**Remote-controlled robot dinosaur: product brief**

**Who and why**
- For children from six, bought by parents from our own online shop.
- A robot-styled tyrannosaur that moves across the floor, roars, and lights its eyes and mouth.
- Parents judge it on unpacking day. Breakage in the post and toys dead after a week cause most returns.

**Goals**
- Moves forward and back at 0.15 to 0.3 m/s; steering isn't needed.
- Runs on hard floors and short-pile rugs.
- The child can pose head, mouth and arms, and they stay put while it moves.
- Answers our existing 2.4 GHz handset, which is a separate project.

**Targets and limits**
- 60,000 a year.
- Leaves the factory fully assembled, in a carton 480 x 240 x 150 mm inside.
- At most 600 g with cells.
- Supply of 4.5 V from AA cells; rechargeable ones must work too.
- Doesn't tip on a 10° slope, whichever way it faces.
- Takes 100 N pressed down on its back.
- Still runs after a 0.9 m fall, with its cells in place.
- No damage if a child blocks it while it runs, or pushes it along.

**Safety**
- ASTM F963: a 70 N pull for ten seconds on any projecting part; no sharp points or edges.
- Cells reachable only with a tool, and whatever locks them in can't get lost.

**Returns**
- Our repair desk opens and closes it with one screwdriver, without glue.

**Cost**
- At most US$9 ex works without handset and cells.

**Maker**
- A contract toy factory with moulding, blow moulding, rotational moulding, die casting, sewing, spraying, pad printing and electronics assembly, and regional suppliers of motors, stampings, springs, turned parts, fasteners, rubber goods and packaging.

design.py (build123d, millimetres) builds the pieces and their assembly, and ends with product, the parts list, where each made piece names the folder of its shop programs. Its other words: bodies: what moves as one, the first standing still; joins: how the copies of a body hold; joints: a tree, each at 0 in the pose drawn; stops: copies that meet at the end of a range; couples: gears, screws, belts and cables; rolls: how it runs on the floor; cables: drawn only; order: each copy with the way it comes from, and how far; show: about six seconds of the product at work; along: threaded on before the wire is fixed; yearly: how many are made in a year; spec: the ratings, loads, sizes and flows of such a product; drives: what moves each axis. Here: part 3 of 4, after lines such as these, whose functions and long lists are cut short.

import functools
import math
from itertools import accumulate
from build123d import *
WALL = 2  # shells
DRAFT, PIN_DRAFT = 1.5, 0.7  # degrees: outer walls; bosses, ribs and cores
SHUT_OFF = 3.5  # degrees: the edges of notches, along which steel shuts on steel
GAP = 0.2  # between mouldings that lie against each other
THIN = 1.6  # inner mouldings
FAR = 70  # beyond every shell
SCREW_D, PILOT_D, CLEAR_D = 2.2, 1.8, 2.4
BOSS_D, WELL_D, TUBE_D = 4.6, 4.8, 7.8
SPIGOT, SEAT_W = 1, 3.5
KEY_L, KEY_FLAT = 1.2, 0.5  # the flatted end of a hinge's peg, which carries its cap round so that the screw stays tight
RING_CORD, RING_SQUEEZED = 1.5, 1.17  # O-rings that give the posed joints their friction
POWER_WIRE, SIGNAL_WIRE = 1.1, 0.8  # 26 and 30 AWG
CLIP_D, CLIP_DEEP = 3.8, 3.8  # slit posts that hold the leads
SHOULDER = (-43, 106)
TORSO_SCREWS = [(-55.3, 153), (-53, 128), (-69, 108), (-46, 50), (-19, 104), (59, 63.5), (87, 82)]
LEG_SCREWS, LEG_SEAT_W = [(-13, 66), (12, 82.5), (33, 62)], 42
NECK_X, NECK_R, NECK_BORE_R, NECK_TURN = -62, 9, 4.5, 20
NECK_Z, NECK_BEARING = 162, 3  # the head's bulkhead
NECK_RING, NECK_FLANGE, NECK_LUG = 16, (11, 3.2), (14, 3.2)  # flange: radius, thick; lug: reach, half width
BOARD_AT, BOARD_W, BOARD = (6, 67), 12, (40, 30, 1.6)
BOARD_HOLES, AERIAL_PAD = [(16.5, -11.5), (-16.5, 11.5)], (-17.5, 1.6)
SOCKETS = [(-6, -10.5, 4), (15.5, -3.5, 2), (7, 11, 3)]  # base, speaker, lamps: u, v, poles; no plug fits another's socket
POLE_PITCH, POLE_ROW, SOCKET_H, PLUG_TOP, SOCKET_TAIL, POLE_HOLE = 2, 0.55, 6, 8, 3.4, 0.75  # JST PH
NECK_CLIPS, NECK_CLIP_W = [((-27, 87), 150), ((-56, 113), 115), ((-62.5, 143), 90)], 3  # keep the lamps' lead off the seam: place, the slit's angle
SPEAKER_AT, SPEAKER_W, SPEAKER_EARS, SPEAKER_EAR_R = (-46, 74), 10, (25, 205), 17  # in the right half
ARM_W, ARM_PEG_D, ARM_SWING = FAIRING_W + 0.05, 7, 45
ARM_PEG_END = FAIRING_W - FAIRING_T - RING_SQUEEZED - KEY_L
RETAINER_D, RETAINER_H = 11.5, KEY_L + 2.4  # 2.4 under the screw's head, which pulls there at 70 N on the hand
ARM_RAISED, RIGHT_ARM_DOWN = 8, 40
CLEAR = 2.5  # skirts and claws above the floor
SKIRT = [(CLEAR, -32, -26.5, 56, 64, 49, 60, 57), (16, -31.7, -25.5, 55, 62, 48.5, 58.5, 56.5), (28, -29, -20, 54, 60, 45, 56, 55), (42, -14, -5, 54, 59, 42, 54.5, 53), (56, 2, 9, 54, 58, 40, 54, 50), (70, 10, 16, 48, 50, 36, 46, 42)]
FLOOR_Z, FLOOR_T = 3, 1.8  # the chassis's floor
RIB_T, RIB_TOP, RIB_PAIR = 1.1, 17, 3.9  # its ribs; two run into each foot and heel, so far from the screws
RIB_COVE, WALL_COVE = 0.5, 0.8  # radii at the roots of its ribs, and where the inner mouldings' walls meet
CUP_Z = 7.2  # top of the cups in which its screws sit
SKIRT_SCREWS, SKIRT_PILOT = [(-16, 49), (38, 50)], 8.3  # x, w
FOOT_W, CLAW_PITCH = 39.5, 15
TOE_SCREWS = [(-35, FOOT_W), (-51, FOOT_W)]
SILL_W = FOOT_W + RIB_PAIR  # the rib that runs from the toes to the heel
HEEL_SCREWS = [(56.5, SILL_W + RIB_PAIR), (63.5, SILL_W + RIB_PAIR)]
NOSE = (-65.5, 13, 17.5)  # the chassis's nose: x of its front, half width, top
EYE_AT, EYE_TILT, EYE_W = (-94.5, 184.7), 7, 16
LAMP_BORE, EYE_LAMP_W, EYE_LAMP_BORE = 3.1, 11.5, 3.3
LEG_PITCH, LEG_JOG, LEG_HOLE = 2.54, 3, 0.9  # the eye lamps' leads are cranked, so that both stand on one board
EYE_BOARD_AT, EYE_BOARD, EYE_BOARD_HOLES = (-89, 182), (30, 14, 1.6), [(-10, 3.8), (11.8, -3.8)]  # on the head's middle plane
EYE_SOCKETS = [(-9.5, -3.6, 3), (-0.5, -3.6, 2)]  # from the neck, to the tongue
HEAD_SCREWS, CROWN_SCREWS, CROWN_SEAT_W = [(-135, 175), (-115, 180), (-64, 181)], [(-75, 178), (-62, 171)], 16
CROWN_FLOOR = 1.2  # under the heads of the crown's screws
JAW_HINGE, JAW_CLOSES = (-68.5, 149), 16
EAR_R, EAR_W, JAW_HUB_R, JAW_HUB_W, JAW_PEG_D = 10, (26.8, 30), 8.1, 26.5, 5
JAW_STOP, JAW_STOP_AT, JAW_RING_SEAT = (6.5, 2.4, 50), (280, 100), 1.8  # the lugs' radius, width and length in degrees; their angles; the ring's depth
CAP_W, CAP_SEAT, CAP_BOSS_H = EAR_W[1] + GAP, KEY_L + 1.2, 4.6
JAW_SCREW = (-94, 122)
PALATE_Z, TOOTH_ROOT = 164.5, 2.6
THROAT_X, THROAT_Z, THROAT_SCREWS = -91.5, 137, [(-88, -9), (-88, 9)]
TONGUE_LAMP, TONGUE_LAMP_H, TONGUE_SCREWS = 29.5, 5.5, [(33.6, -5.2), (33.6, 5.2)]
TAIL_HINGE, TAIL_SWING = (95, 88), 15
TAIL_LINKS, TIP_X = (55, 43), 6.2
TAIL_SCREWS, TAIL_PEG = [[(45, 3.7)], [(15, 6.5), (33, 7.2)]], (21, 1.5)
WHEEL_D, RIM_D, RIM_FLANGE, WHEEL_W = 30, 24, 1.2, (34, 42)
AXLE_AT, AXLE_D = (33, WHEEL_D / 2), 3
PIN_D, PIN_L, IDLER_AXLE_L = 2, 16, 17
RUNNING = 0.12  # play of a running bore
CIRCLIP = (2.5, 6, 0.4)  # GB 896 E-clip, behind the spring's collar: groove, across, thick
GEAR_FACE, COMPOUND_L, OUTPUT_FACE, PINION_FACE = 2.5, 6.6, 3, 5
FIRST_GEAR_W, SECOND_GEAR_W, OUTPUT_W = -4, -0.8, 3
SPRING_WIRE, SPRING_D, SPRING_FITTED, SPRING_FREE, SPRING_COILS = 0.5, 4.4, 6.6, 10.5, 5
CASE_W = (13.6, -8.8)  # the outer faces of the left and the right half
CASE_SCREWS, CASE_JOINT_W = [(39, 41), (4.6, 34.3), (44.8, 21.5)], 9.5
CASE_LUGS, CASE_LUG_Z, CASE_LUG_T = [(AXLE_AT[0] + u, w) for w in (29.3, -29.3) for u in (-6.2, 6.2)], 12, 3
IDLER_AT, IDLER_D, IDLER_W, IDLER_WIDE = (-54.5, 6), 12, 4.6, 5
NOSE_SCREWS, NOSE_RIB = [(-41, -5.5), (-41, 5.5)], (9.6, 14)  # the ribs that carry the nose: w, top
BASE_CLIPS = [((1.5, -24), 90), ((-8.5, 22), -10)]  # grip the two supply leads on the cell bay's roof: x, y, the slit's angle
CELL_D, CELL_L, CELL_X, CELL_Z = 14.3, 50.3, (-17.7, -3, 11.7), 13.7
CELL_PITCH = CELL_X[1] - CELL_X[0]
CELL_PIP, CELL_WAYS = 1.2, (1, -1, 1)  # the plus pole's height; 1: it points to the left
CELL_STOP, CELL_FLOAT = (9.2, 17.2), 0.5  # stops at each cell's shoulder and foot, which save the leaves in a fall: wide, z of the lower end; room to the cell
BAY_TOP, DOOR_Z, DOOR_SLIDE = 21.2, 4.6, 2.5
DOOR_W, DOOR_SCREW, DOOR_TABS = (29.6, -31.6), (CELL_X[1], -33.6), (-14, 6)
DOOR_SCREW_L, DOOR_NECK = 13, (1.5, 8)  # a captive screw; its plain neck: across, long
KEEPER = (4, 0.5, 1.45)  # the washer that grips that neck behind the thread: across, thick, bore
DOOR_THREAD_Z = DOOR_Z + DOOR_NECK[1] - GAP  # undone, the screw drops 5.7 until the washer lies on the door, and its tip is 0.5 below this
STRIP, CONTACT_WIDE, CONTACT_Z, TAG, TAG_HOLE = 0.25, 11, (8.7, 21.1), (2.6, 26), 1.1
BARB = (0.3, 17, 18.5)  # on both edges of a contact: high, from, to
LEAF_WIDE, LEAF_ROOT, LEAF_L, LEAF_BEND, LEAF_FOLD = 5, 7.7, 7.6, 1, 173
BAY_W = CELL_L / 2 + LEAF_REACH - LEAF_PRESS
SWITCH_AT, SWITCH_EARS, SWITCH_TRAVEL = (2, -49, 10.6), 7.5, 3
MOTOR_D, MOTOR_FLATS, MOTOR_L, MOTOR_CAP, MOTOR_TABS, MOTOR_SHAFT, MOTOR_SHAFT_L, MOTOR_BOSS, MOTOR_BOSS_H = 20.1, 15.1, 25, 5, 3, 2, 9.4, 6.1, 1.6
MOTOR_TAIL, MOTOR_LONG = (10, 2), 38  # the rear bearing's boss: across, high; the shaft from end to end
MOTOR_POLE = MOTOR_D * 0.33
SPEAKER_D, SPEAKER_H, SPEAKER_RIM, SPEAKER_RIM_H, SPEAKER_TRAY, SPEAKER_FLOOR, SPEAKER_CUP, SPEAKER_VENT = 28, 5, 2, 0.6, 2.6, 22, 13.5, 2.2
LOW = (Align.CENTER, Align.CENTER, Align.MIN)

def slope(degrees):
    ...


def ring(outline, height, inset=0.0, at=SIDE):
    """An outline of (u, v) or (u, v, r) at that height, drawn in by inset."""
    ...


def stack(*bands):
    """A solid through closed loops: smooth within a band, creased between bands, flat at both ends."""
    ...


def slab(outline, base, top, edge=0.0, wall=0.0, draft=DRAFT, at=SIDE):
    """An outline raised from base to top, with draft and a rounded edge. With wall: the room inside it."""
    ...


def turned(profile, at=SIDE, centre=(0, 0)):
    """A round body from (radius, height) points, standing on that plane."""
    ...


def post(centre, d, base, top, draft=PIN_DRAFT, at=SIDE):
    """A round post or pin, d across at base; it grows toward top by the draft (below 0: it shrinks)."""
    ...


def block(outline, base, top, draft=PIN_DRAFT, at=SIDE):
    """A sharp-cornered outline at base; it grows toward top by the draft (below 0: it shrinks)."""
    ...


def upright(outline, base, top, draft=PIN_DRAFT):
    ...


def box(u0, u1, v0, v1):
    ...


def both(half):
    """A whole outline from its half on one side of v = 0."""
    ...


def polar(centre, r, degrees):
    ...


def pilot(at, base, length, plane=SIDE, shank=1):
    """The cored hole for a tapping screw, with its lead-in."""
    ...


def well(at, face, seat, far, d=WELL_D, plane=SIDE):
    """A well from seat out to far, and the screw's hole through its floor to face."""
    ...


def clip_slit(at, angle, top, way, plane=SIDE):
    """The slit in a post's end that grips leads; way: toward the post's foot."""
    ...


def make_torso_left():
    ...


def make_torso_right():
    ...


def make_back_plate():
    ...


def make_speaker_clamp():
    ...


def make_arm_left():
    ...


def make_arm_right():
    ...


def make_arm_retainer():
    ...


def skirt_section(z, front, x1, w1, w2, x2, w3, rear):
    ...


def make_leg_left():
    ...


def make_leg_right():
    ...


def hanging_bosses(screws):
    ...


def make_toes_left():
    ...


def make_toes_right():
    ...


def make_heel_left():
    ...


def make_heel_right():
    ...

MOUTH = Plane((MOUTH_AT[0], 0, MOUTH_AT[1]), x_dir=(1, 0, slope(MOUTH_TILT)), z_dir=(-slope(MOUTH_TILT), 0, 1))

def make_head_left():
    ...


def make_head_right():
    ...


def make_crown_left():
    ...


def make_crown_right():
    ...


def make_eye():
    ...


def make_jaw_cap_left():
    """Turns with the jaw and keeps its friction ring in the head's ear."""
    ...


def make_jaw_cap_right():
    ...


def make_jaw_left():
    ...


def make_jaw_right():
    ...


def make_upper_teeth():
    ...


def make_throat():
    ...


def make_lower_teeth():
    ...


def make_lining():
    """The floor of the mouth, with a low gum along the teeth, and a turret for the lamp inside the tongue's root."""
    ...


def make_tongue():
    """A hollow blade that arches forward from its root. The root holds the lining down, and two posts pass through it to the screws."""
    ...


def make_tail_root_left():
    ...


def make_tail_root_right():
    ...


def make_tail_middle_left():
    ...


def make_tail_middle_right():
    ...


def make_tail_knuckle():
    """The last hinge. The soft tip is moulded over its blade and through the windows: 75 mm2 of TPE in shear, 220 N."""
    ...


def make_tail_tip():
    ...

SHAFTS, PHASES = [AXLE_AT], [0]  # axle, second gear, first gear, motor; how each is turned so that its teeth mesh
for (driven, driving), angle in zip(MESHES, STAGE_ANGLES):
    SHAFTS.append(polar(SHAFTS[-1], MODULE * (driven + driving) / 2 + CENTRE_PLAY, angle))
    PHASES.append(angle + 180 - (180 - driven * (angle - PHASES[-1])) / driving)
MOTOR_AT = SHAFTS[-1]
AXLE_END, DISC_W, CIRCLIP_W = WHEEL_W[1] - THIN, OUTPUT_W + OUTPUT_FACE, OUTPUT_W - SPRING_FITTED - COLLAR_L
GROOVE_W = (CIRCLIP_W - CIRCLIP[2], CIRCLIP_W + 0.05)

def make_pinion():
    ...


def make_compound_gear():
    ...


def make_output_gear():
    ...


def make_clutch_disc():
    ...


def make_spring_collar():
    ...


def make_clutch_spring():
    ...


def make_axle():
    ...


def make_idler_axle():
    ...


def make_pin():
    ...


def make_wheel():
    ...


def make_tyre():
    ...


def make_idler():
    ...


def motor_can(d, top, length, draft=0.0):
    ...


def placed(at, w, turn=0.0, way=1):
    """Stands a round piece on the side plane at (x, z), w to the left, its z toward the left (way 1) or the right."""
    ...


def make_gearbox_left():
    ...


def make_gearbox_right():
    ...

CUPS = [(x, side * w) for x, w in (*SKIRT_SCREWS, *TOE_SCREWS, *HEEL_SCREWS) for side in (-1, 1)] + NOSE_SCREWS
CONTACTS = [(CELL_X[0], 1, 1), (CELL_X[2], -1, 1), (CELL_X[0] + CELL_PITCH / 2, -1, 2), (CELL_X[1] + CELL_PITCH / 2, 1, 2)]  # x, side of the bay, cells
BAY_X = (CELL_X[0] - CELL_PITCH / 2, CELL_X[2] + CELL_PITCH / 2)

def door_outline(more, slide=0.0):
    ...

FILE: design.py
def rib(start, end, top=RIB_TOP):
    """An upright rib on the floor, from one (x, y) to the other, with a cove along both sides of its root."""
    along, floor = Vector(end) - Vector(start), FLOOR_Z + FLOOR_T
    side = Vector(along.Y, -along.X).normalized()
    blade = upright([tuple(Vector(point) + side * way * RIB_T / 2)[:2] for point, way in ((start, 1), (end, 1), (end, -1), (start, -1))], top, floor - 0.5, 0.6)
    half = RIB_T / 2 + (top - floor - RIB_COVE) * slope(0.6)
    on = lambda way, degrees: polar((way * (half + 0.97 * RIB_COVE), 0.97 * RIB_COVE), RIB_COVE, 270 - way * degrees)
    with BuildSketch(Plane((*start, floor), x_dir=side, z_dir=-along)) as root:
        with BuildLine():
            for way in (-1, 1):
                ThreePointArc(on(way, 5), on(way, 45), on(way, 85))
            Line(on(-1, 85), on(1, 85))
            Line(on(-1, 5), on(1, 5))
        make_face()
    return blade.fuse(Solid.extrude(root.sketch.face(), along))


def frame_ribs(side):
    """One side of the frame that carries toes, heel and nose. 70 N at a claw's tip gives 32 MPa in it, at the heel's 19; the nose bears 130 N."""
    (toe, _), (heel, _), box_y, inner, roof = TOE_SCREWS[1], HEEL_SCREWS[1], BAY_W + 1, FOOT_W - RIB_PAIR, BAY_TOP + THIN - 0.1
    lengthwise = [((toe - 1, SILL_W), (heel + 1, SILL_W)), ((toe - 1, inner), (-8.7, inner)), ((SKIRT_SCREWS[1][0] + 3.2, SILL_W + 2 * RIB_PAIR), (heel + 1, SILL_W + 2 * RIB_PAIR))]
    ramps = [block([(toe - 4, CUP_Z), (toe + 11, RIB_TOP + 0.2), (toe - 4, RIB_TOP + 1)], -FAR, FAR, 0), block([(heel + 5, CUP_Z), (heel - 16, RIB_TOP + 0.2), (heel + 5, RIB_TOP + 1)], -FAR, FAR, 0)]
    across = [((x, box_y), (x, SILL_W), RIB_TOP - 0.5) for x in (BAY_X[0] - 0.7, -8.9)]
    across += [((AXLE_AT[0] - WHEEL_D / 2 - 1.8, box_y), (AXLE_AT[0] - WHEEL_D / 2 - 1.8, SILL_W + 0.2), roof)]  # with the leg's mudguard it shuts the tyre off from the leads
    across += [((52.6, -0.1), (51.2, 31), RIB_TOP - 0.5), ((51.2, 30.8), (49.2, SILL_W), RIB_TOP - 0.7)]  # the rear wall
    across += [((NOSE_SCREWS[0][0] - 4.5, NOSE_RIB[0]), (BAY_X[0] - 0.7, NOSE_RIB[0]), NOSE_RIB[1])]
    on_side = lambda start, end, *top: rib(*((x, side * w) for x, w in (start, end)), *top)
    return [*(on_side(*line).cut(*ramps) for line in lengthwise), *(on_side(*line) for line in across)]


def door_screw_room(more, base, top, draft):
    """Where the undone screw and its washer slide with the door."""
    (x, y), half = DOOR_SCREW, KEEPER[0] / 2 + GAP + more
    return upright(box(x - half, x + half, y - DOOR_SLIDE - half, y + half), base, top, draft)


def cell_stop(x, side, reach):
    """It hangs from the bay's roof, above the pole and in front of the contact's plate; the face that the cell meets has a cove at its root."""
    (wide, low), front, back = CELL_STOP, reach + CELL_FLOAT, BAY_W - 1.2
    with BuildPart() as stop:
        add(upright(box(x - wide / 2, x + wide / 2, *sorted((side * (front - 2), side * back))), low, BAY_TOP + 0.5))
        with BuildPart(mode=Mode.SUBTRACT) as room:
            add(upright(box(x - wide, x + wide, *sorted((0, side * front))), low - 1, BAY_TOP, -PIN_DRAFT))
            fillet(room.edges().group_by(Axis.Z)[-1].filter_by(Axis.X), RIB_COVE)
    return stop.part


def make_chassis():
    top, ledge = FLOOR_Z + FLOOR_T, DOOR_Z + THIN
    plan = both([(p.X, -p.Y, r) for p, r in skirt_section(*SKIRT[0])])
    tongues = [box(NOSE[0] + 2.4, -40, -4.2, 4.2), box(-46.5, -25, -10.85, 10.85)]
    tongues += [box(x0, x1, *sorted(side * w for w in ws)) for side in (-1, 1) for x0, x1, *ws in
                ((-41.6, -20, FOOT_W - 9, SILL_W + 2.5), (TOE_SCREWS[1][0] - 4.3, -30, FOOT_W - RIB_PAIR - 1.3, SILL_W + 1.3), (40, HEEL_SCREWS[1][0] + 4.3, SILL_W - 1.7, SILL_W + 2 * RIB_PAIR + 1.3))]
    motor_back = -CASE_W[1] + MOTOR_L + MOTOR_TAIL[1] + GAP
    with BuildPart() as bay:
        add(upright(box(*BAY_X, 2.1 - BAY_W, BAY_W - 2.1), ledge - 1, BAY_TOP, -0.6))
        fillet(bay.edges().group_by(Axis.Z)[-1].filter_by(Axis.Y), WALL_COVE)
    with BuildPart() as chassis:
        add(stack([ring(plan, z, WALL + inset, Plane.XY) for z, inset in ((FLOOR_Z, 0.7), (top, 0.8))]))
        add([upright(tongue, FLOOR_Z, top, -2) for tongue in tongues])
        add([post(at, TUBE_D - 0.2, CUP_Z, top - 0.5, 1, Plane.XY) for at in CUPS])
        add(upright(door_outline(GAP + THIN - 0.1, DOOR_SLIDE), top - 0.5, ledge + THIN, -1))
        add(upright(box(BAY_X[0] - THIN + 0.2, BAY_X[1] + THIN - 0.2, -BAY_W - THIN, BAY_W + THIN), ledge, BAY_TOP + THIN, -0.6))
        add([*frame_ribs(-1), *frame_ribs(1)])
        add([door_screw_room(THIN + 0.2, DOOR_THREAD_Z + THIN, top - 0.5, 0.6), post(DOOR_SCREW, BOSS_D + 0.4, DOOR_THREAD_Z + 8, DOOR_THREAD_Z, at=Plane.XY)])
        add([post((x, -w), BOSS_D, CASE_LUG_Z, top - 0.5, at=Plane.XY) for x, w in CASE_LUGS])
        add([post(at, CLIP_D, BAY_TOP + THIN + CLIP_DEEP + 0.4, BAY_TOP + 1, at=Plane.XY).cut(clip_slit(at, angle, BAY_TOP + THIN + CLIP_DEEP + 0.4, -1, Plane.XY)) for at, angle in BASE_CLIPS])
        add([post((SWITCH_AT[0] + u, SWITCH_AT[1]), BOSS_D, SWITCH_AT[2], top - 0.5, at=Plane.XY) for u in (-SWITCH_EARS, SWITCH_EARS)])
        # this fork keeps the motor in its sleeve, and leaves the shaft's rear end free
        x, z = MOTOR_AT
        add([upright(box(x - 4, x + 4, motor_back, motor_back + 1.3), z + 2, top - 0.5, 0.6), rib((x, motor_back + 1), (x, SILL_W + 0.2), z - 3)])
        add(upright(box(x - 1.6, x + 1.6, motor_back - 1, motor_back + 2), z - 1.8, z + 3, 3), mode=Mode.SUBTRACT)
        add(upright(door_outline(GAP, DOOR_SLIDE), ledge, FLOOR_Z - 1, 1), mode=Mode.SUBTRACT)
        add(bay.part, mode=Mode.SUBTRACT)
        add([upright(box(x + CELL_PITCH / 2 - 0.5, x + CELL_PITCH / 2 + 0.5, -20, 20), CELL_Z + 3, BAY_TOP + 0.5, 1) for x in CELL_X[:2]])  # ribs between the cells
        for x, side, cells in CONTACTS:  # T-slots
            half, y = (CONTACT_WIDE + (cells - 1) * CELL_PITCH) / 2 + 0.05, [side * (BAY_W - v) for v in (0, 1, 3)]
            slot = [(x - half, y[0]), (x + half, y[0]), (x + half, y[1]), (x + half - 1.5, y[1]), (x + half - 1.5, y[2]), (x - half + 1.5, y[2]), (x - half + 1.5, y[1]), (x - half, y[1])]
            add(upright(slot, BAY_TOP, ledge - 1, 0.6), mode=Mode.SUBTRACT)
            if cells == 1:
                add(upright(box(x - TAG[0] / 2 - 0.1, x + TAG[0] / 2 + 0.1, *sorted(y[:2])), BAY_TOP + 3, BAY_TOP - 0.5, 0), mode=Mode.SUBTRACT)
        add([cell_stop(x, side, reach) for x, way in zip(CELL_X, CELL_WAYS) for side, reach in ((-way, CELL_L / 2 - CELL_PIP), (way, CELL_L / 2))])
        add([upright(box(x - 4.2, x + 4.2, -DOOR_W[1] - 1.2, -DOOR_W[1] + DOOR_SLIDE + 0.3), top, ledge + 3, 2) for x in DOOR_TABS], mode=Mode.SUBTRACT)
        add([upright(box(AXLE_AT[0] - 12.2, AXLE_AT[0] + 12.2, y0, y1), top + 0.1, FLOOR_Z - 1, 2)
             for y0, y1 in ((-CASE_W[0] - 0.4, -CASE_W[1] + 0.4), (WHEEL_W[0] - 0.4, WHEEL_W[1] + 0.8), (-WHEEL_W[1] - 0.8, 0.4 - WHEEL_W[0]))], mode=Mode.SUBTRACT)
        add(upright(box(SWITCH_AT[0] - 4.7, SWITCH_AT[0] + 4.7, SWITCH_AT[1] - 3.5, SWITCH_AT[1] + 3.5), top + 1, FLOOR_Z - 1, 2), mode=Mode.SUBTRACT)
        add([well(at, CUP_Z, CUP_Z - WALL, 0, plane=Plane.XY) for at in CUPS], mode=Mode.SUBTRACT)
        add([door_screw_room(0, DOOR_THREAD_Z, ledge - 1, 0.6), pilot(DOOR_SCREW, DOOR_THREAD_Z, 6.6, Plane.XY)], mode=Mode.SUBTRACT)
        add([pilot((x, -w), CASE_LUG_Z, -7.5, Plane.XY) for x, w in CASE_LUGS], mode=Mode.SUBTRACT)
        add([pilot((SWITCH_AT[0] + u, SWITCH_AT[1]), SWITCH_AT[2], -6.7, Plane.XY) for u in (-SWITCH_EARS, SWITCH_EARS)], mode=Mode.SUBTRACT)
    return chassis.part


def make_chassis_nose():
    front, half, top = NOSE
    body = lambda wall: slab([(*p, 1.2) for p in box(front, SKIRT[0][1] - 0.3, -half, half)], CLEAR - bool(wall), top - 1.2, 1.5, wall, 1, Plane.XY)
    x, z = IDLER_AT
    with BuildPart() as nose:
        add(body(0))
        add(slab([(*p, 0.8) for p in box(x + 6.5, SKIRT[0][1] - 0.9, 0.7 - half, half - 0.7)], top - 2.9, top, 0.8, 0, 3, Plane.XY))
        ribs = [upright(box(x - 3.5, x + 3.5, side * 3.6 - 0.65, side * 3.6 + 0.65), FLOOR_Z + FLOOR_T + 0.1, top) for side in (-1, 1)]
        add(body(THIN).cut(*ribs, *hanging_bosses(NOSE_SCREWS)), mode=Mode.SUBTRACT)
        add(upright(box(-35, -30, -10.4, 10.4), NOSE_RIB[1], 0, SHUT_OFF), mode=Mode.SUBTRACT)  # its rear wall bears on the chassis's ribs
        add([post(IDLER_AT, PIN_D + RUNNING, -5, 5, 0), block(box(x - (PIN_D + RUNNING) / 2, x + (PIN_D + RUNNING) / 2, 0, z), -5, 5, 0)], mode=Mode.SUBTRACT)
        add([*(pilot(at, CUP_Z, 8.3, Plane.XY) for at in NOSE_SCREWS), post((-43, 0), 2.4, top - 1.2, top + 1, 2, Plane.XY)], mode=Mode.SUBTRACT)
    return nose.part

def make_battery_door():
    with BuildPart() as door:
        add(upright(door_outline(0), DOOR_Z + THIN, DOOR_Z, -2))
        add([upright(box(x - 4, x + 4, -DOOR_W[1] - 1, -DOOR_W[1] + DOOR_SLIDE - 0.3), DOOR_Z + THIN, FLOOR_Z + FLOOR_T + 0.15, -2) for x in DOOR_TABS])
        add(post(DOOR_SCREW, CLEAR_D, 0, 10, 0, Plane.XY), mode=Mode.SUBTRACT)
    return door.part


def contact_outline(cells, leaf_end=LEAF_ROOT):
    """The barbed plate, with a tongue for each cell that reaches down to leaf_end; a single one has a solder tag."""
    half, (barb, *barb_z) = (CONTACT_WIDE + (cells - 1) * CELL_PITCH) / 2, BARB
    side = [(half, CONTACT_Z[0]), (half, barb_z[0]), (half + barb, barb_z[0]), (half, barb_z[1]), (half, CONTACT_Z[1]), *([(TAG[0] / 2, CONTACT_Z[1]), (TAG[0] / 2, TAG[1])] if cells == 1 else [])]
    tongues = [(x + way * LEAF_WIDE / 2, v) for x in contact_leaves(cells) for way, v in ((-1, CONTACT_Z[0]), (-1, leaf_end), (1, leaf_end), (1, CONTACT_Z[0]))]
    return [*side, *((-u, v) for u, v in side[::-1]), *tongues]


def contact_leaves(cells):
    return [(k - (cells - 1) / 2) * CELL_PITCH for k in range(cells)]


def contact(cells):
    """Each tongue is folded up into a leaf, whose slope leads the cell in."""
    on = lambda r, share: polar((LEAF_ROOT, STRIP + LEAF_BEND), r, -90 - share * LEAF_FOLD)
    with BuildPart() as plate:
        with BuildSketch():
            Polygon(*contact_outline(cells), align=None)
            if cells == 1:
                with Locations((0, TAG[1] - TAG[0] / 2)):
                    Circle(TAG_HOLE / 2, mode=Mode.SUBTRACT)
        extrude(amount=STRIP)
        for x in contact_leaves(cells):
            with BuildSketch(Plane.YZ.offset(x)):
                with BuildLine():
                    for r in (LEAF_BEND, LEAF_BEND + STRIP):
                        ThreePointArc(on(r, 0), on(r, 0.5), on(r, 1))
                    Polyline(on(LEAF_BEND, 1), *(polar(on(r, 1), LEAF_L, 180 - LEAF_FOLD) for r in (LEAF_BEND, LEAF_BEND + STRIP)), on(LEAF_BEND + STRIP, 1))
                    Line(on(LEAF_BEND, 0), on(LEAF_BEND + STRIP, 0))
                make_face()
            extrude(amount=LEAF_WIDE / 2, both=True)
    return plate.part


def make_end_contact():
    return contact(1)


def make_bridge_contact():
    return contact(2)


def pole_spots(u, v, poles):
    return [(u + POLE_PITCH * (k - (poles - 1) / 2), v + POLE_ROW) for k in range(poles)]


def eye_lamp_spots(side):
    """Where the leads of the left (1) or right (-1) eye's lamp stand in its board."""
    return [(EYE_BOARD_AT[0] - EYE_AT[0] - side * LEG_JOG, EYE_AT[1] - EYE_BOARD_AT[1] + way * LEG_PITCH / 2) for way in (-1, 1)]


def circuit_board(size, screws, sockets, lamps=()):
    with BuildPart() as board:
        with BuildSketch():
            Rectangle(*size[:2])
            for spots, d in ((screws, CLEAR_D), ([spot for socket in sockets for spot in pole_spots(*socket)], POLE_HOLE), (lamps, LEG_HOLE)):
                for spot in spots:
                    with Locations(spot):
                        Circle(d / 2, mode=Mode.SUBTRACT)
        extrude(amount=size[2])
    return board.part


def make_board():
    return circuit_board(BOARD, BOARD_HOLES, SOCKETS)


def make_eye_board():
    return circuit_board(EYE_BOARD, EYE_BOARD_HOLES, EYE_SOCKETS, [*eye_lamp_spots(1), *eye_lamp_spots(-1)])


# ---------------------------------------------------------------- bought parts

def make_screw(length, neck=None):
    """With neck (across, long): a captive one, with a blunt end."""
    r = SCREW_D / 2
    shank = [(r - 0.3, -length), (r, 0.4 - length), (r, -neck[1]), (neck[0] / 2, -neck[1]), (neck[0] / 2, 0)] if neck else [(0.2, -length), (r, 1.76 - length), (r, 0)]
    with BuildPart() as screw:
        add(turned([(0, -length), *shank, (2.1, 0), (2.1, 1.05), (1.85, 1.5), (1.4, 1.8), (0, 1.8)], Plane.XY))
        with Locations((0, 0, 1.8)):
            Box(2, 0.5, 2, mode=Mode.SUBTRACT)
            Box(0.5, 2, 2, mode=Mode.SUBTRACT)
    return screw.part


def make_ring(inside):
    with BuildPart() as rubber:
        Torus((inside + RING_CORD) / 2, RING_CORD / 2)
    return rubber.part


def make_keeper():
    with BuildPart() as washer:
        Cylinder(KEEPER[0] / 2, KEEPER[1], align=LOW)
        Hole(KEEPER[2] / 2)
    return washer.part


def make_circlip():
    groove, across, thick = CIRCLIP
    with BuildPart() as clip:
        with BuildSketch():
            Circle(across / 2)
            Circle(groove / 2, mode=Mode.SUBTRACT)
            Polygon((0, -1), (across, -2), (across, 2), (0, 1), align=None, mode=Mode.SUBTRACT)
        extrude(amount=thick)
    return clip.part


def make_cell():
    r = CELL_D / 2
    with BuildPart() as cell:
        add(turned([(0, 0), (r - 0.4, 0), (r, 0.5), (r, CELL_L - 1.7), (r - 0.4, CELL_L - CELL_PIP), (2.55, CELL_L - CELL_PIP), (2.55, CELL_L), (0, CELL_L)], Plane.XY))
    return cell.part


def lamp_body():
    with BuildPart() as body:
        Cylinder(1.9, 1, align=LOW)
        Cylinder(1.5, 3.66, align=LOW)
        with Locations((0, 0, 3.66)):
            Sphere(1.5)
    return body.part


def make_lamp():
    with BuildPart() as lamp:
        add(lamp_body())
        with Locations((-1.25, 0, -4), (1.25, 0, -4)):
            Box(0.5, 0.5, 4, align=LOW)
    return lamp.part


def make_eye_lamp():
    """The leads are cranked along x, and clipped 1 mm behind the board."""
    end = -EYE_LAMP_W - EYE_BOARD[2] / 2 - 1
    line = [(0, 0), (0, -3), (LEG_JOG, -7), (LEG_JOG, end)]
    with BuildPart() as lamp:
        add(lamp_body())
        add([block([*((u - 0.25, h) for u, h in line), *((u + 0.25, h) for u, h in line[::-1])], way * LEG_PITCH / 2 - 0.25, way * LEG_PITCH / 2 + 0.25, 0) for way in (-1, 1)])
    return lamp.part


def make_motor():
    with BuildPart() as motor:
        add(motor_can(MOTOR_D, 0, MOTOR_L - MOTOR_CAP))
        fillet(motor.faces().sort_by(Axis.Z)[-1].edges(), 0.9)
        add(motor_can(MOTOR_D - 1, MOTOR_CAP - MOTOR_L, MOTOR_CAP))
        Cylinder(MOTOR_BOSS / 2, MOTOR_BOSS_H, align=LOW)
        with Locations((0, 0, -MOTOR_L - MOTOR_TAIL[1])):
            Cylinder(MOTOR_TAIL[0] / 2, MOTOR_TAIL[1], align=LOW)
        Cylinder(MOTOR_SHAFT / 2 + 0.02, 2 * MOTOR_LONG, mode=Mode.SUBTRACT)
        with Locations(*[(side * MOTOR_POLE, 0, -MOTOR_L - MOTOR_TABS) for side in (-1, 1)]):
            Box(0.4, 2, MOTOR_TABS, align=LOW)
    return motor.part


def make_motor_shaft():
    with BuildPart() as shaft:
        with Locations((0, 0, MOTOR_SHAFT_L - MOTOR_LONG)):
            Cylinder(MOTOR_SHAFT / 2, MOTOR_LONG, align=LOW)
        chamfer(shaft.edges().group_by(Axis.Z)[-1], 0.2)
    return shaft.part


def make_capacitor():
    """A disc capacitor, its leads bent to the motor's terminals; in the motor's coordinates."""
    with BuildPart() as capacitor:
        with Locations((0, -7.2, -MOTOR_L - 1)):
            Cylinder(2, 1.6)
            Box(2 * MOTOR_POLE + 1.4, 0.5, 0.5)
            with Locations(*[(side * (MOTOR_POLE + 0.45), 3.8, 0) for side in (-1, 1)]):
                Box(0.5, 7.6, 0.5)
    return capacitor.part


def make_switch():
    with BuildPart() as switch:
        Box(2 * SWITCH_EARS + 4.6, 5.8, 0.4, align=LOW)
        Box(10.2, 5.8, 5.4, align=LOW)
        with Locations(*[(k * SWITCH_TRAVEL, 0, 5.4) for k in (-1, 0, 1)]):
            Box(0.4, 1.4, 2.6, align=LOW)
        Box(SWITCH_TRAVEL + 3.1, 3.1, 4, mode=Mode.SUBTRACT)
        with Locations((-SWITCH_EARS, 0), (SWITCH_EARS, 0)):
            Hole(CLEAR_D / 2)
    return switch.part


def make_switch_lever():
    with BuildPart() as lever:
        with Locations((-SWITCH_TRAVEL / 2, 0, -8)):
            Box(3, 3, 9.95, align=LOW)
    return lever.part


def make_socket(poles):
    long = POLE_PITCH * (poles - 1) + 3.9
    with BuildPart() as socket:
        Box(long, 4.5, SOCKET_H, align=LOW)
        with Locations((0, 0, 1.5)):
            Box(long - 1.1, 3.4, SOCKET_H, align=LOW, mode=Mode.SUBTRACT)
        with Locations((0, 2, 3)):
            Box(1.2, 1, SOCKET_H, align=LOW, mode=Mode.SUBTRACT)  # keyway
        with Locations(*[(*spot, -SOCKET_TAIL) for spot in pole_spots(0, 0, poles)]):
            Box(0.5, 0.5, SOCKET_TAIL, align=LOW)
    return socket.part


def make_plug(poles):
    long = POLE_PITCH * (poles - 1) + 3.9
    with BuildPart() as plug:
        with Locations((0, 0, 1.5)):
            Box(long - 1.1, 3.44, PLUG_TOP - 1.5, align=LOW)
        with Locations((0, 1.9, 3.2)):
            Box(1, 0.6, PLUG_TOP - 3.2, align=LOW)
        with Locations((0, 0, PLUG_TOP - 1)):
            Box(long - 0.2, 4.5, 1, align=LOW)
    return plug.part


def make_speaker_basket():
    a, b, g = SPEAKER_D / 2 - SPEAKER_RIM - 0.8, SPEAKER_FLOOR / 2, -SPEAKER_RIM_H
    with BuildPart() as basket:
        with BuildSketch(Plane.XZ):  # 0.5 mm sheet, pressed to a tray with a flat rim
            with BuildLine():
                Polyline((0, -SPEAKER_TRAY), (b, -SPEAKER_TRAY), (a, g), (SPEAKER_D / 2, g), (SPEAKER_D / 2, g - 0.5), (a + 0.5, g - 0.5), (b + 0.4, -SPEAKER_TRAY - 0.5), (0, -SPEAKER_TRAY - 0.5), close=True)
            make_face()
        revolve(axis=Axis.Z)
        with PolarLocations((SPEAKER_CUP + SPEAKER_FLOOR) / 4, 6):
            Cylinder(SPEAKER_VENT / 2, 100, mode=Mode.SUBTRACT)
        with Locations((0, 0, -SPEAKER_H)):
            Cylinder(SPEAKER_CUP / 2, SPEAKER_H - SPEAKER_TRAY, align=(Align.CENTER, Align.CENTER, Align.MIN))  # the magnet in its cup
        fillet(basket.edges().group_by(Axis.Z)[0], 0.5)
    return basket.part


def make_speaker_cone():
    a, g, c = SPEAKER_D / 2 - SPEAKER_RIM, -SPEAKER_RIM_H, SPEAKER_CUP * 0.36
    roll, low = 0.07 * SPEAKER_D, -SPEAKER_TRAY + 0.6
    with BuildPart() as cone:
        with BuildSketch(Plane.XZ):  # rim, roll, cone and dome: one curve drawn twice, 0.25 mm apart
            with BuildLine():
                for up in (0, 0.25):
                    Line((a - 0.02, g + up), (a - 0.8, g + up))
                    ThreePointArc((a - 0.8, g + up), (a - 0.8 - roll / 2, g + up + 0.1 * roll), (a - 0.8 - roll, g + up))
                    Line((a - 0.8 - roll, g + up), (c, low + up))
                    ThreePointArc((c, low + up), (c / 2, low + up + 0.19 * c), (0, low + up + 0.25 * c))
                Line((a - 0.02, g), (a - 0.02, g + 0.25))
                Line((0, low + 0.25 * c), (0, low + 0.25 * c + 0.25))
            make_face()
        revolve(axis=Axis.Z)
    return cone.part


def make_speaker_gasket():
    with BuildPart() as gasket:
        Cylinder(SPEAKER_D / 2, SPEAKER_RIM_H, align=(Align.CENTER, Align.CENTER, Align.MAX))
        Cylinder(SPEAKER_D / 2 - SPEAKER_RIM, SPEAKER_RIM_H, align=(Align.CENTER, Align.CENTER, Align.MAX), mode=Mode.SUBTRACT)
    return gasket.part


def make_speaker_terminals():
    wide = (SPEAKER_FLOOR - SPEAKER_CUP) / 2 - 0.6
    with BuildPart() as terminals:
        with Locations((0, -(SPEAKER_FLOOR + SPEAKER_CUP) / 4, -SPEAKER_TRAY - 0.5)):
            Box(SPEAKER_CUP * 0.38, wide, 0.6, align=(Align.CENTER, Align.CENTER, Align.MAX))
        with Locations((-SPEAKER_CUP * 0.1, -(SPEAKER_FLOOR + SPEAKER_CUP) / 4, -SPEAKER_TRAY - 1.1), (SPEAKER_CUP * 0.1, -(SPEAKER_FLOOR + SPEAKER_CUP) / 4, -SPEAKER_TRAY - 1.1)):
            Cylinder(min(wide, SPEAKER_CUP * 0.2) * 0.4, 0.2, align=(Align.CENTER, Align.CENTER, Align.MAX))  # solder
    return terminals.part


# ---------------------------------------------------------------- places

SIDES = (1, -1)  # left, right
DOWN = Rot(180, 0, 0)
TAIL_AT = [Pos(TAIL_HINGE[0], 0, TAIL_HINGE[1]) * Rot(0, 0, -TAIL_SWING)]
for link in TAIL_LINKS:
    TAIL_AT.append(TAIL_AT[-1] * Pos(link, 0, 0) * Rot(0, 0, -TAIL_SWING))
RIGHT_ARM_AT = Pos(SHOULDER[0], 0, SHOULDER[1]) * Rot(0, -RIGHT_ARM_DOWN, 0) * Pos(-SHOULDER[0], 0, -SHOULDER[1])
BOARD_PLACE = placed(BOARD_AT, BOARD_W, 180, -1)
MOTOR_PLACE = placed(MOTOR_AT, CASE_W[1])
SPEAKER_PLACE = placed(SPEAKER_AT, -SPEAKER_W, 270, -1)
EYE_BOARD_PLACE = placed(EYE_BOARD_AT, EYE_BOARD[2] / 2, 180, -1)
LAMP_PLACE = MOUTH.location * Pos(TONGUE_LAMP, 0, TONGUE_LAMP_H) * Rot(0, 0, 90)
RETAINER_PLACES = [placed(SHOULDER, ARM_PEG_END + KEY_L, 180, -1), RIGHT_ARM_AT * placed(SHOULDER, -ARM_PEG_END - KEY_L)]
SOCKET_PLACES = [place * Pos(u, v, size[2]) for place, size, sockets in ((BOARD_PLACE, BOARD, SOCKETS), (EYE_BOARD_PLACE, EYE_BOARD, EYE_SOCKETS)) for u, v, _ in sockets]
BASE, SPEAKER, LAMPS, EYES, MOUTH_LAMP = range(5)  # the sockets


def contact_place(x, side):
    return Plane((x, side * BAY_W, 0), x_dir=(side, 0, 0), z_dir=(0, -side, 0)).location


def from_below(spots):
    return [Pos(x, y, CUP_Z - WALL) * DOWN for x, y in spots]


def mirrored(spots):
    return [(x, -side * w) for side in SIDES for x, w in spots]


if __name__ == "__main__":
    short, medium, long = make_screw(6.5), make_screw(9.5), make_screw(13)
    compound, pin, wheel, tyre, idler, cell, eye_lamp, lens = make_compound_gear(), make_pin(), make_wheel(), make_tyre(), make_idler(), make_cell(), make_eye_lamp(), make_eye()
    end_contact, bridge_contact, retainer, arm_ring, jaw_ring = make_end_contact(), make_bridge_contact(), make_arm_retainer(), make_ring(ARM_PEG_D), make_ring(JAW_PEG_D)
    socket, plug, lamp_socket, lamp_plug = make_socket(2), make_plug(2), make_socket(3), make_plug(3)
    assembly = Compound(children=[
        Location() * make_chassis(),  # Chassis-1
        Location() * make_chassis_nose(),  # Chassis nose-1
        Location() * make_battery_door(),  # Battery door-1
        Location() * make_torso_left(),  # Torso left-1
        Location() * make_torso_right(),  # Torso right-1
        Location() * make_back_plate(),  # Back plate-1
        Location() * make_leg_left(),  # Leg left-1
        Location() * make_leg_right(),  # Leg right-1
        Location() * make_toes_left(),  # Toes left-1
        Location() * make_toes_right(),  # Toes right-1
        Location() * make_heel_left(),  # Heel left-1
        Location() * make_heel_right(),  # Heel right-1
        Location() * make_arm_left(),  # Arm left-1
        RIGHT_ARM_AT * make_arm_right(),  # Arm right-1
        Location() * make_head_left(),  # Head left-1
        Location() * make_head_right(),  # Head right-1
        Location() * make_crown_left(),  # Crown left-1
        Location() * make_crown_right(),  # Crown right-1
        *[placed(EYE_AT, side * EYE_W, EYE_TILT, side) * lens for side in SIDES],  # Eye
        placed(JAW_HINGE, CAP_W) * make_jaw_cap_left(),  # Jaw cap left-1
        placed(JAW_HINGE, -CAP_W, 180, -1) * make_jaw_cap_right(),  # Jaw cap right-1
        Location() * make_upper_teeth(),  # Upper teeth-1
        Location() * make_throat(),  # Throat-1
        Location() * make_jaw_left(),  # Jaw left-1
        Location() * make_jaw_right(),  # Jaw right-1
        MOUTH.location * make_lower_teeth(),  # Lower teeth-1
        MOUTH.location * make_lining(),  # Mouth lining-1
        MOUTH.location * make_tongue(),  # Tongue-1
        TAIL_AT[0] * make_tail_root_left(),  # Tail root left-1
        TAIL_AT[0] * make_tail_root_right(),  # Tail root right-1
        TAIL_AT[1] * make_tail_middle_left(),  # Tail middle left-1
        TAIL_AT[1] * make_tail_middle_right(),  # Tail middle right-1
        TAIL_AT[2] * make_tail_knuckle(),  # Tail knuckle-1
        TAIL_AT[2] * make_tail_tip(),  # Tail tip-1
        Location() * make_gearbox_left(),  # Gearbox left-1
        Location() * make_gearbox_right(),  # Gearbox right-1
        MOTOR_PLACE * make_motor(),  # Motor-1
        MOTOR_PLACE * make_motor_shaft(),  # Motor shaft-1
        MOTOR_PLACE * make_capacitor(),  # Motor capacitor-1
        placed(MOTOR_AT, CASE_W[1] + MOTOR_SHAFT_L - PINION_FACE, PHASES[3]) * make_pinion(),  # Pinion-1
        placed(SHAFTS[2], FIRST_GEAR_W, PHASES[2]) * compound,  # Compound gear-1
        placed(SHAFTS[1], SECOND_GEAR_W, PHASES[1]) * compound,  # Compound gear-2
        placed(AXLE_AT, OUTPUT_W) * make_output_gear(),  # Output gear-1
        placed(AXLE_AT, DISC_W) * make_clutch_disc(),  # Clutch disc-1
        placed(AXLE_AT, OUTPUT_W - SPRING_FITTED) * make_clutch_spring(),  # Clutch spring-1
        placed(AXLE_AT, OUTPUT_W - SPRING_FITTED, 0, -1) * make_spring_collar(),  # Spring collar-1
        placed(AXLE_AT, GROOVE_W[0]) * make_circlip(),  # Axle clip-1
        placed(AXLE_AT, 0) * make_axle(),  # Drive axle-1
        *[placed(at, CASE_W[1] + 1.15) * pin for at in SHAFTS[2:0:-1]],  # Gear pin
        *[placed(AXLE_AT, side * WHEEL_W[0], 0, side) * wheel for side in SIDES],  # Wheel
        *[placed(AXLE_AT, side * WHEEL_W[0], 0, side) * tyre for side in SIDES],  # Tyre
        placed(IDLER_AT, -IDLER_AXLE_L / 2) * make_idler_axle(),  # Idler axle-1
        *[placed(IDLER_AT, side * IDLER_W, 0, side) * idler for side in SIDES],  # Idler
        *[contact_place(x, side) * end_contact for x, side, _ in CONTACTS[:2]],  # End contact
        *[contact_place(x, side) * bridge_contact for x, side, _ in CONTACTS[2:]],  # Bridge contact
        *[placed((x, CELL_Z), -way * CELL_L / 2, 0, way) * cell for x, way in zip(CELL_X, CELL_WAYS)],  # Cell
        Pos(SWITCH_AT) * make_switch(),  # Switch-1
        Pos(SWITCH_AT) * make_switch_lever(),  # Switch lever-1
        BOARD_PLACE * make_board(),  # Main board-1
        EYE_BOARD_PLACE * make_eye_board(),  # Eye board-1
        SOCKET_PLACES[BASE] * make_socket(4),  # Base socket-1
        SOCKET_PLACES[BASE] * make_plug(4),  # Base plug-1
        *[SOCKET_PLACES[k] * socket for k in (SPEAKER, MOUTH_LAMP)],  # Socket
        *[SOCKET_PLACES[k] * plug for k in (SPEAKER, MOUTH_LAMP)],  # Plug
        *[SOCKET_PLACES[k] * lamp_socket for k in (LAMPS, EYES)],  # Lamp socket
        *[SOCKET_PLACES[k] * lamp_plug for k in (LAMPS, EYES)],  # Lamp plug
        SPEAKER_PLACE * make_speaker_basket(),  # Speaker basket-1
        SPEAKER_PLACE * make_speaker_cone(),  # Speaker cone-1
        SPEAKER_PLACE * make_speaker_gasket(),  # Speaker gasket-1
        SPEAKER_PLACE * make_speaker_terminals(),  # Speaker terminals-1
        placed(SPEAKER_AT, SPEAKER_RIM_H + 0.5 - SPEAKER_W, SPEAKER_EARS[0]) * make_speaker_clamp(),  # Speaker clamp-1
        LAMP_PLACE * make_lamp(),  # Lamp-1
        *[placed(EYE_AT, side * EYE_LAMP_W, 90 - 90 * side, side) * eye_lamp for side in SIDES],  # Eye lamp
        Pos(NECK_X, 0, NECK_Z + NECK_BEARING / 2) * make_ring(NECK_RING),  # Neck friction ring-1
        *[placed(JAW_HINGE, side * (EAR_W[1] - (JAW_RING_SEAT - GAP) / 2)) * jaw_ring for side in SIDES],  # Jaw friction ring
        *[placed(SHOULDER, side * (ARM_PEG_END + KEY_L + RING_SQUEEZED / 2)) * arm_ring for side in SIDES],  # Arm friction ring
        *[place * retainer for place in RETAINER_PLACES],  # Arm retainer
        *[place * Pos(0, 0, RETAINER_H) * medium for place in RETAINER_PLACES],  # Arm screw
        *[placed(JAW_HINGE, side * (CAP_W + CAP_SEAT), 0, side) * short for side in SIDES],  # Jaw cap screw
        *[placed(at, -SEAT_W, 0, -1) * medium for at in TORSO_SCREWS],  # Torso screw
        *[placed(at, -SEAT_W, 0, -1) * medium for at in HEAD_SCREWS],  # Head screw
        placed(JAW_SCREW, -SEAT_W, 0, -1) * medium,  # Jaw screw-1
        *[place * placed(at, -SEAT_W, 0, -1) * medium for place, screws in zip(TAIL_AT, TAIL_SCREWS) for at in screws],  # Tail screw
        *[placed(at, CASE_W[0]) * long for at in CASE_SCREWS],  # Gearbox screw
        *[placed(at, side * (LEG_SEAT_W - WALL), 0, -side) * medium for side in SIDES for at in LEG_SCREWS],  # Leg screw
        *[placed(at, side * (CROWN_SEAT_W - CROWN_FLOOR), 0, -side) * short for side in SIDES for at in CROWN_SCREWS],  # Crown screw
        *[Pos(x, y, PALATE_Z + THIN) * medium for x, y in THROAT_SCREWS],  # Throat screw
        *[MOUTH.location * Pos(u, v, -THIN) * DOWN * medium for u, v in TONGUE_SCREWS],  # Tongue screw
        *[BOARD_PLACE * Pos(u, v, BOARD[2]) * medium for u, v in BOARD_HOLES],  # Board screw
        *[EYE_BOARD_PLACE * Pos(u, v, EYE_BOARD[2]) * medium for u, v in EYE_BOARD_HOLES],  # Eye board screw
        *[placed(polar(SPEAKER_AT, SPEAKER_EAR_R, a), SPEAKER_RIM_H + 0.5 + WALL - SPEAKER_W) * medium for a in SPEAKER_EARS],  # Speaker screw
        *[Pos(x, -w, CASE_LUG_Z + CASE_LUG_T) * medium for x, w in CASE_LUGS],  # Lug screw
        *[Pos(SWITCH_AT) * Pos(u, 0, 0.4) * short for u in (-SWITCH_EARS, SWITCH_EARS)],  # Switch screw
        *[place * medium for place in from_below(NOSE_SCREWS)],  # Nose screw
        *[place * medium for place in from_below(mirrored(SKIRT_SCREWS))],  # Chassis screw
        *[place * medium for place in from_below(mirrored(TOE_SCREWS))],  # Toe screw
        *[place * medium for place in from_below(mirrored(HEEL_SCREWS))],  # Heel screw
        Pos(*DOOR_SCREW, DOOR_Z) * DOWN * make_screw(DOOR_SCREW_L, DOOR_NECK),  # Door screw-1
        Pos(*DOOR_SCREW, DOOR_THREAD_Z - KEEPER[1]) * make_keeper(),  # Door screw washer-1
    ])


# ---------------------------------------------------------------- product

def made(names, material, finish, **more):
    return {name: {"folder": name.lower().replace(" ", "_"), "material": material, "finish": finish, **more} for name in names}


def bought(names, what, **more):
    return {name: {"bought": what, **more} for name in names}


def halves(*names):
    return [f"{name} {side}" for name in names for side in ("left", "right")]


def copies(name, first, last=None):
    return [f"{name}-{k}" for k in (range(first, last + 1) if last else range(1, first + 1))]


def put(names, way=None, travel=30, **more):
    return {"put": [names] if isinstance(names, str) else names, **({"from": list(way), "travel": travel} if way else {}), **more}


def hinge(name, on, at, axis, **more):
    return {"name": name, "type": "hinge", "on": on, "moves": name, "at": list(at), "axis": list(axis), **more}


def spot(at, w=0.0):
    return [at[0], -w, at[1]]


LEFT, RIGHT, ABOVE, BELOW, FRONT, BEHIND = (0, -1, 0), (0, 1, 0), (0, 0, 1), (0, 0, -1), (-1, 0, 0), (1, 0, 0)
TAIL_RIGHT = [tuple(Plane(place).y_dir) for place in TAIL_AT]
MOTOR_NAME, SWITCH_NAME, SPEAKER_NAME = "small brushed DC motor 130 with knurled shaft, 3 to 4.5 V, 8000 rpm, 4.5 ohm, 1 A stalled", "slide switch SPDT with ears, 19.6 x 5.8, lever 8 long, 2 A", "small loudspeaker 28 x 5, 8 ohm, 0.5 W"


def body_side(k, side, outside, inside):
    return [put(f"Torso {side}-1"), put(f"Arm {side}-1", outside), put(f"Arm friction ring-{k}", inside, 50), put(f"Arm retainer-{k}", inside, 50), put(f"Arm screw-{k}", inside, 50),
            put(f"Leg {side}-1", outside, 70), put(copies("Leg screw", 3 * k - 2, 3 * k), inside, 60)]


def head_side(k, side, outside, inside):
    return [put(f"Head {side}-1"), put(f"Eye-{k}", outside), put(f"Crown {side}-1", outside, 40), put(copies("Crown screw", 2 * k - 1, 2 * k), inside)]


SOCKET_NAMES, PLUG_NAMES = ([f"Base {part}-1", f"{part.title()}-1", f"Lamp {part}-1", f"Lamp {part}-2", f"{part.title()}-2"] for part in ("socket", "plug"))
CONTACT_NAMES = [*copies("End contact", 2), *copies("Bridge contact", 2)]


def lead(colour, d, *stops):
    """A lead through (point, direction), on the frame unless a body is named after them."""
    return {"d": d, "finish": f"{colour} plastic", "through": [[(*body, "frame")[0], [round(v, 2) for v in point], [round(v, 3) for v in Vector(way).normalized()]] for point, way, *body in stops]}


def pole(socket, k):
    """Where a lead enters pole k of a plug, counted from 0."""
    return (SOCKET_PLACES[socket] * Pos(*pole_spots(0, 0, [*SOCKETS, *EYE_SOCKETS][socket][2])[k], PLUG_TOP)).position


def coil(start, heading, toward, quarters, drift, r):
    """Spare length in a lead."""
    along = lambda degrees: Vector(heading) * math.cos(math.radians(degrees)) + Vector(toward) * math.sin(math.radians(degrees))
    return [(Vector(start) + (Vector(toward) + along(90 * k - 90)) * r + Vector(drift) * k, along(90 * k)) for k in range(quarters + 1)]


def base_clip(k):
    at, angle = BASE_CLIPS[k]
    return [((*polar(at, way * CLIP_D / 2, angle), BAY_TOP + THIN + POWER_WIRE), (*polar((0, 0), 1, angle), 0)) for way in (-1, 1)]


def supply_lead():
    """From the switch, over the gearbox and under the board to the plug."""
    end = pole(BASE, 1)
    return [(SWITCH_PINS[0], ABOVE), ((SWITCH_AT[0], SWITCH_AT[1] + 5, BAY_TOP + THIN + POWER_WIRE), RIGHT), *base_clip(0), ((3, -16.5, 31), (0.3, 0, 1)), ((8, -15.5, 44), (0.5, 0.2, 1)),
            ((end.X - 1, -9, 48.5), RIGHT), (end + (0, 0, -9.4), RIGHT), (end + (0, 4.7, -4.7), ABOVE), (end, LEFT)]


def return_lead():
    return [((CELL_X[0], BAY_W - STRIP / 2, TAG[1] - TAG[0] / 2), LEFT), *base_clip(1), ((-1, 20, 31), ABOVE), ((-0.5, 16, 45), (0.3, -0.4, 1)), ((6, 8, 55), (0.4, -1, 0.6)), (pole(BASE, 3), LEFT)]


def motor_lead(k):
    """From a terminal along the top of the motor to the plug."""
    end, x, y = pole(BASE, 2 * k), MOTOR_AT[0] + (1 - 2 * k) * MOTOR_POLE, MOTOR_L + MOTOR_TABS - 0.5 - CASE_W[1]
    return [((x, y, MOTOR_AT[1] + 1), ABOVE), ((x, y, 39), ABOVE), ((x, y - 5, 44), LEFT), (((x + end.X) / 2, 19, 46), (0, -1, 0.5)), ((end.X, 8, 54.5), (0, -1, 0.7)), (end, LEFT)]


def speaker_lead(k):
    """130 long, so that it is plugged while the right side stands 100 away."""
    pad, end = (SPEAKER_PLACE * Pos(SPEAKER_CUP * (0.1 - 0.2 * k), -(SPEAKER_FLOOR + SPEAKER_CUP) / 4, -SPEAKER_TRAY - 1.3)).position, pole(SPEAKER, 1 - k)
    return [(pad, (1, -0.6, 0)), *coil((-24, 1.5, 72 + k), BEHIND, BELOW, 8, (0, 0.45, 0), 7.5 + k), (end + (-2.5, 6, 2.5), (0.7, -0.7, -0.6)), (end, LEFT)]


def neck_lead(k):
    """From the main board through the clips of the left half and the neck's bore to the eye board."""
    start, end, w = pole(LAMPS, k), pole(EYES, k), NECK_CLIP_W + CLIP_DEEP - POWER_WIRE * (k + 0.6)
    clips = [((x, -w, z), (math.cos(math.radians(angle)), 0, math.sin(math.radians(angle)))) for (x, z), angle in NECK_CLIPS]
    return [(start, RIGHT), (start + (-8, 8 - 1.2 * k, 1), FRONT), *clips, *(((NECK_X, NECK_CLIP_W - w, z), ABOVE) for z in (NECK_Z - 4, NECK_Z + 4.5)),
            ((NECK_X - 6, 2.5 + NECK_CLIP_W - w, 172), (-1, 1, -0.1), "neck"), (end + (0.5, 4.2, -4.4), (-0.3, 0, 1), "neck"), (end, LEFT, "neck")]


def tongue_lead(k):
    """From the eye board down behind the throat, and along the floor of the mouth to the lamp."""
    start, end = pole(MOUTH_LAMP, k), (LAMP_PLACE * Pos(2.5 * k - 1.25, 0, -4)).position
    floor = lambda u: (MOUTH.from_local_coords((u, end.Y, TONGUE_LAMP_H - 4.2)), -MOUTH.x_dir, "jaw")
    return [(start, RIGHT, "neck"), (start + (0, 3.4, -3.5), BELOW, "neck"), ((-85 - k, end.Y + 6, 170), (0.6, -1, -0.3), "neck"), ((-81.5, end.Y, 163), BELOW, "neck"),
            ((-86, end.Y, 135.5), (-0.8, 0, -0.7), "neck"), floor(40), (end, -MOUTH.x_dir, "jaw")]


SWITCH_PINS = [(SWITCH_AT[0] + u, SWITCH_AT[1], SWITCH_AT[2] + 8) for u in (0, SWITCH_TRAVEL)]
AERIAL_ROOT = (BOARD_PLACE * Pos(*AERIAL_PAD, BOARD[2])).position
# Rails: 4.5 V (3.6 V with rechargeable cells), 1.5 A at most, from three AA cells through the slide switch, Base plug-1 (red and black leads) and a 1.1 A resettable fuse;
# MOSFETs Q1 and Q2 block reversed cells, and zener D2 holds the rail to 5.6 V when the toy is pushed and its motor generates. 3.0 V, 30 mA, from regulator U2, for controller, receiver and voice chip.
# Motor, 1 A stalled, forward and back: H-bridge Q5 to Q8, Base plug-1, blue leads. Speaker, 0.25 A at the peaks: transistor Q9, Plug-1, yellow leads.
# Lamps, 10 mA each: transistors Q3 (eyes) and Q4 (tongue), Lamp plug-1, white leads through the neck, Lamp plug-2, eye board; from there Plug-2, white leads to the tongue.
# The 2.4 GHz receiver has a quarter-wave wire aerial; the motor stops when the handset's button is let go or its signal is lost.
CABLES = [
    lead("red", POWER_WIRE, ((CELL_X[2], STRIP / 2 - BAY_W, TAG[1] - TAG[0] / 2), LEFT), ((7, -42, 24.5), (-0.4, -1, 0)), (SWITCH_PINS[1], BELOW)),
    lead("red", POWER_WIRE, *supply_lead()),
    lead("black", POWER_WIRE, *return_lead()),
    *(lead("blue", POWER_WIRE, *motor_lead(k)) for k in (0, 1)),
    *(lead("yellow", SIGNAL_WIRE, *speaker_lead(k)) for k in (0, 1)),
    *(lead("white", POWER_WIRE, *neck_lead(k)) for k in range(3)),
    *(lead("white", SIGNAL_WIRE, *tongue_lead(k)) for k in (0, 1)),
    lead("grey", SIGNAL_WIRE, (AERIAL_ROOT, RIGHT), (AERIAL_ROOT + (5, 6, 0), BEHIND), (AERIAL_ROOT + (27, 7, -1), BEHIND)),
]

TOY_PULL = 70  # N: the tension test of toys, ASTM F963

product = {
    "name": "Remote-controlled robot tyrannosaur",
    "yearly": 60000,
    "pieces": {
        **made([*halves("Torso", "Leg", "Head", "Jaw", "Tail root", "Tail middle", "Gearbox"), "Tail knuckle"], "ABS", "white plastic"),
        **made(["Tail tip"], "TPE", "white plastic"),
        **made([*halves("Toes", "Heel", "Arm", "Crown", "Jaw cap"), "Back plate", "Arm retainer", "Chassis", "Chassis nose", "Battery door", "Wheel", "Speaker clamp"], "ABS", "black plastic"),
        **made(["Upper teeth", "Lower teeth"], "ABS", "#b4b6b8 silver paint"),
        **made(["Throat", "Mouth lining"], "ABS", "#6e1428 plastic"),
        **made(["Eye", "Tongue"], "PC", "#0a7f9b clear plastic"),
        **made(["Tyre"], "TPE", "black rubber"),
        **made(["Pinion", "Compound gear", "Output gear", "Clutch disc", "Spring collar", "Idler"], "acetal (POM)", "white plastic"),
        **made(["Drive axle", "Idler axle"], "cold-heading steel C10C", "zinc steel"),
        **made(["Clutch spring"], "stainless steel 304", "stainless steel"),
        **made(["End contact", "Bridge contact"], "stainless spring steel 301", "nickel", flexible=True),
        **made(["Main board", "Eye board"], "FR4", "green"),
        **bought(["Motor"], MOTOR_NAME, material="steel", finish="zinc steel", grams=16),
        **bought(["Motor shaft"], MOTOR_NAME, material="steel", finish="steel", grams=0.9),
        **bought(["Motor capacitor"], "ceramic disc capacitor 100 nF 50 V", material="ceramic", finish="#c8862b plastic", grams=0.1),
        **bought(["Switch"], SWITCH_NAME, material="zinc steel", finish="zinc steel", grams=1.1),
        **bought(["Switch lever"], SWITCH_NAME, material="pom", finish="black plastic", grams=0.1),
        **bought(["Speaker basket"], SPEAKER_NAME, material="zinc steel", finish="zinc steel", grams=5.2),
        **bought(["Speaker cone"], SPEAKER_NAME, material="paper or polyester film", finish="black", grams=0.16, flexible=True),
        **bought(["Speaker gasket"], SPEAKER_NAME, material="grey board", finish="grey", grams=0.08),
        **bought(["Speaker terminals"], SPEAKER_NAME, material="epoxy board with solder pads", finish="green", grams=0.03),
        **bought(["Socket"], "JST PH socket B2B-PH-K, 2 poles, 2 A", material="PA6", finish="white plastic", grams=0.1),
        **bought(["Plug"], "JST PH plug PHR-2 with crimp contacts, 2 A", material="PA6", finish="white plastic", grams=0.1),

        **bought(["Lamp socket"], "JST PH socket B3B-PH-K, 3 poles, 2 A", material="PA6", finish="white plastic", grams=0.15),
        **bought(["Lamp plug"], "JST PH plug PHR-3 with crimp contacts, 2 A", material="PA6", finish="white plastic", grams=0.15),
        **bought(["Base socket"], "JST PH socket B4B-PH-K, 4 poles, 2 A", material="PA6", finish="white plastic", grams=0.2),
        **bought(["Base plug"], "JST PH plug PHR-4 with crimp contacts, 2 A", material="PA6", finish="white plastic", grams=0.2),
        **bought(["Cell"], "CELL AA", grams=27),
        **bought(["Lamp"], "LED 3", finish="clear blue"),
        **bought(["Eye lamp"], "blue 3 mm light-emitting diode, 20 mA, with cranked leads", material="epoxy", finish="clear blue", grams=0.12),
        **bought(["Axle clip"], "E-clip GB 896 2.5, 6 x 0.4", material="spring steel", finish="blackened steel", grams=0.05, flexible=True),
        **bought(["Gear pin"], f"ISO2338 {PIN_D}x{PIN_L}"),
        **bought(["Neck friction ring"], f"ORING {NECK_RING}x{RING_CORD}"),
        **bought(["Jaw friction ring"], f"ORING {JAW_PEG_D}x{RING_CORD}"),
        **bought(["Arm friction ring"], f"ORING {ARM_PEG_D}x{RING_CORD}"),
        **bought(["Door screw"], "captive pan-head screw for plastics 2.2 x 13, neck 1.5 x 8", material="steel", finish="zinc steel", grams=0.4,
                 threads=[{"male": True, "d": SCREW_D, "pitch": -0.8, "from": [0, 0, -DOOR_NECK[1]], "to": [0, 0, -DOOR_SCREW_L]}]),
        **bought(["Door screw washer"], "retaining washer for a captive 2.2 screw, nylon, 4 x 1.45 x 0.5", material="PA6", finish="white plastic", grams=0.01, flexible=True),
        **bought(["Switch screw", "Crown screw"], "TAPPING 2.2x6.5"),
        **bought(["Jaw cap screw"], "TAPPING 2.2x6.5", finish="blackened steel"),
        **bought([f"{use} screw" for use in ("Torso", "Head", "Jaw", "Tail", "Leg", "Arm", "Throat", "Tongue", "Board", "Eye board", "Speaker", "Lug", "Nose", "Chassis", "Toe", "Heel")], "TAPPING 2.2x9.5"),
        **bought(["Gearbox screw"], "TAPPING 2.2x13"),
    },
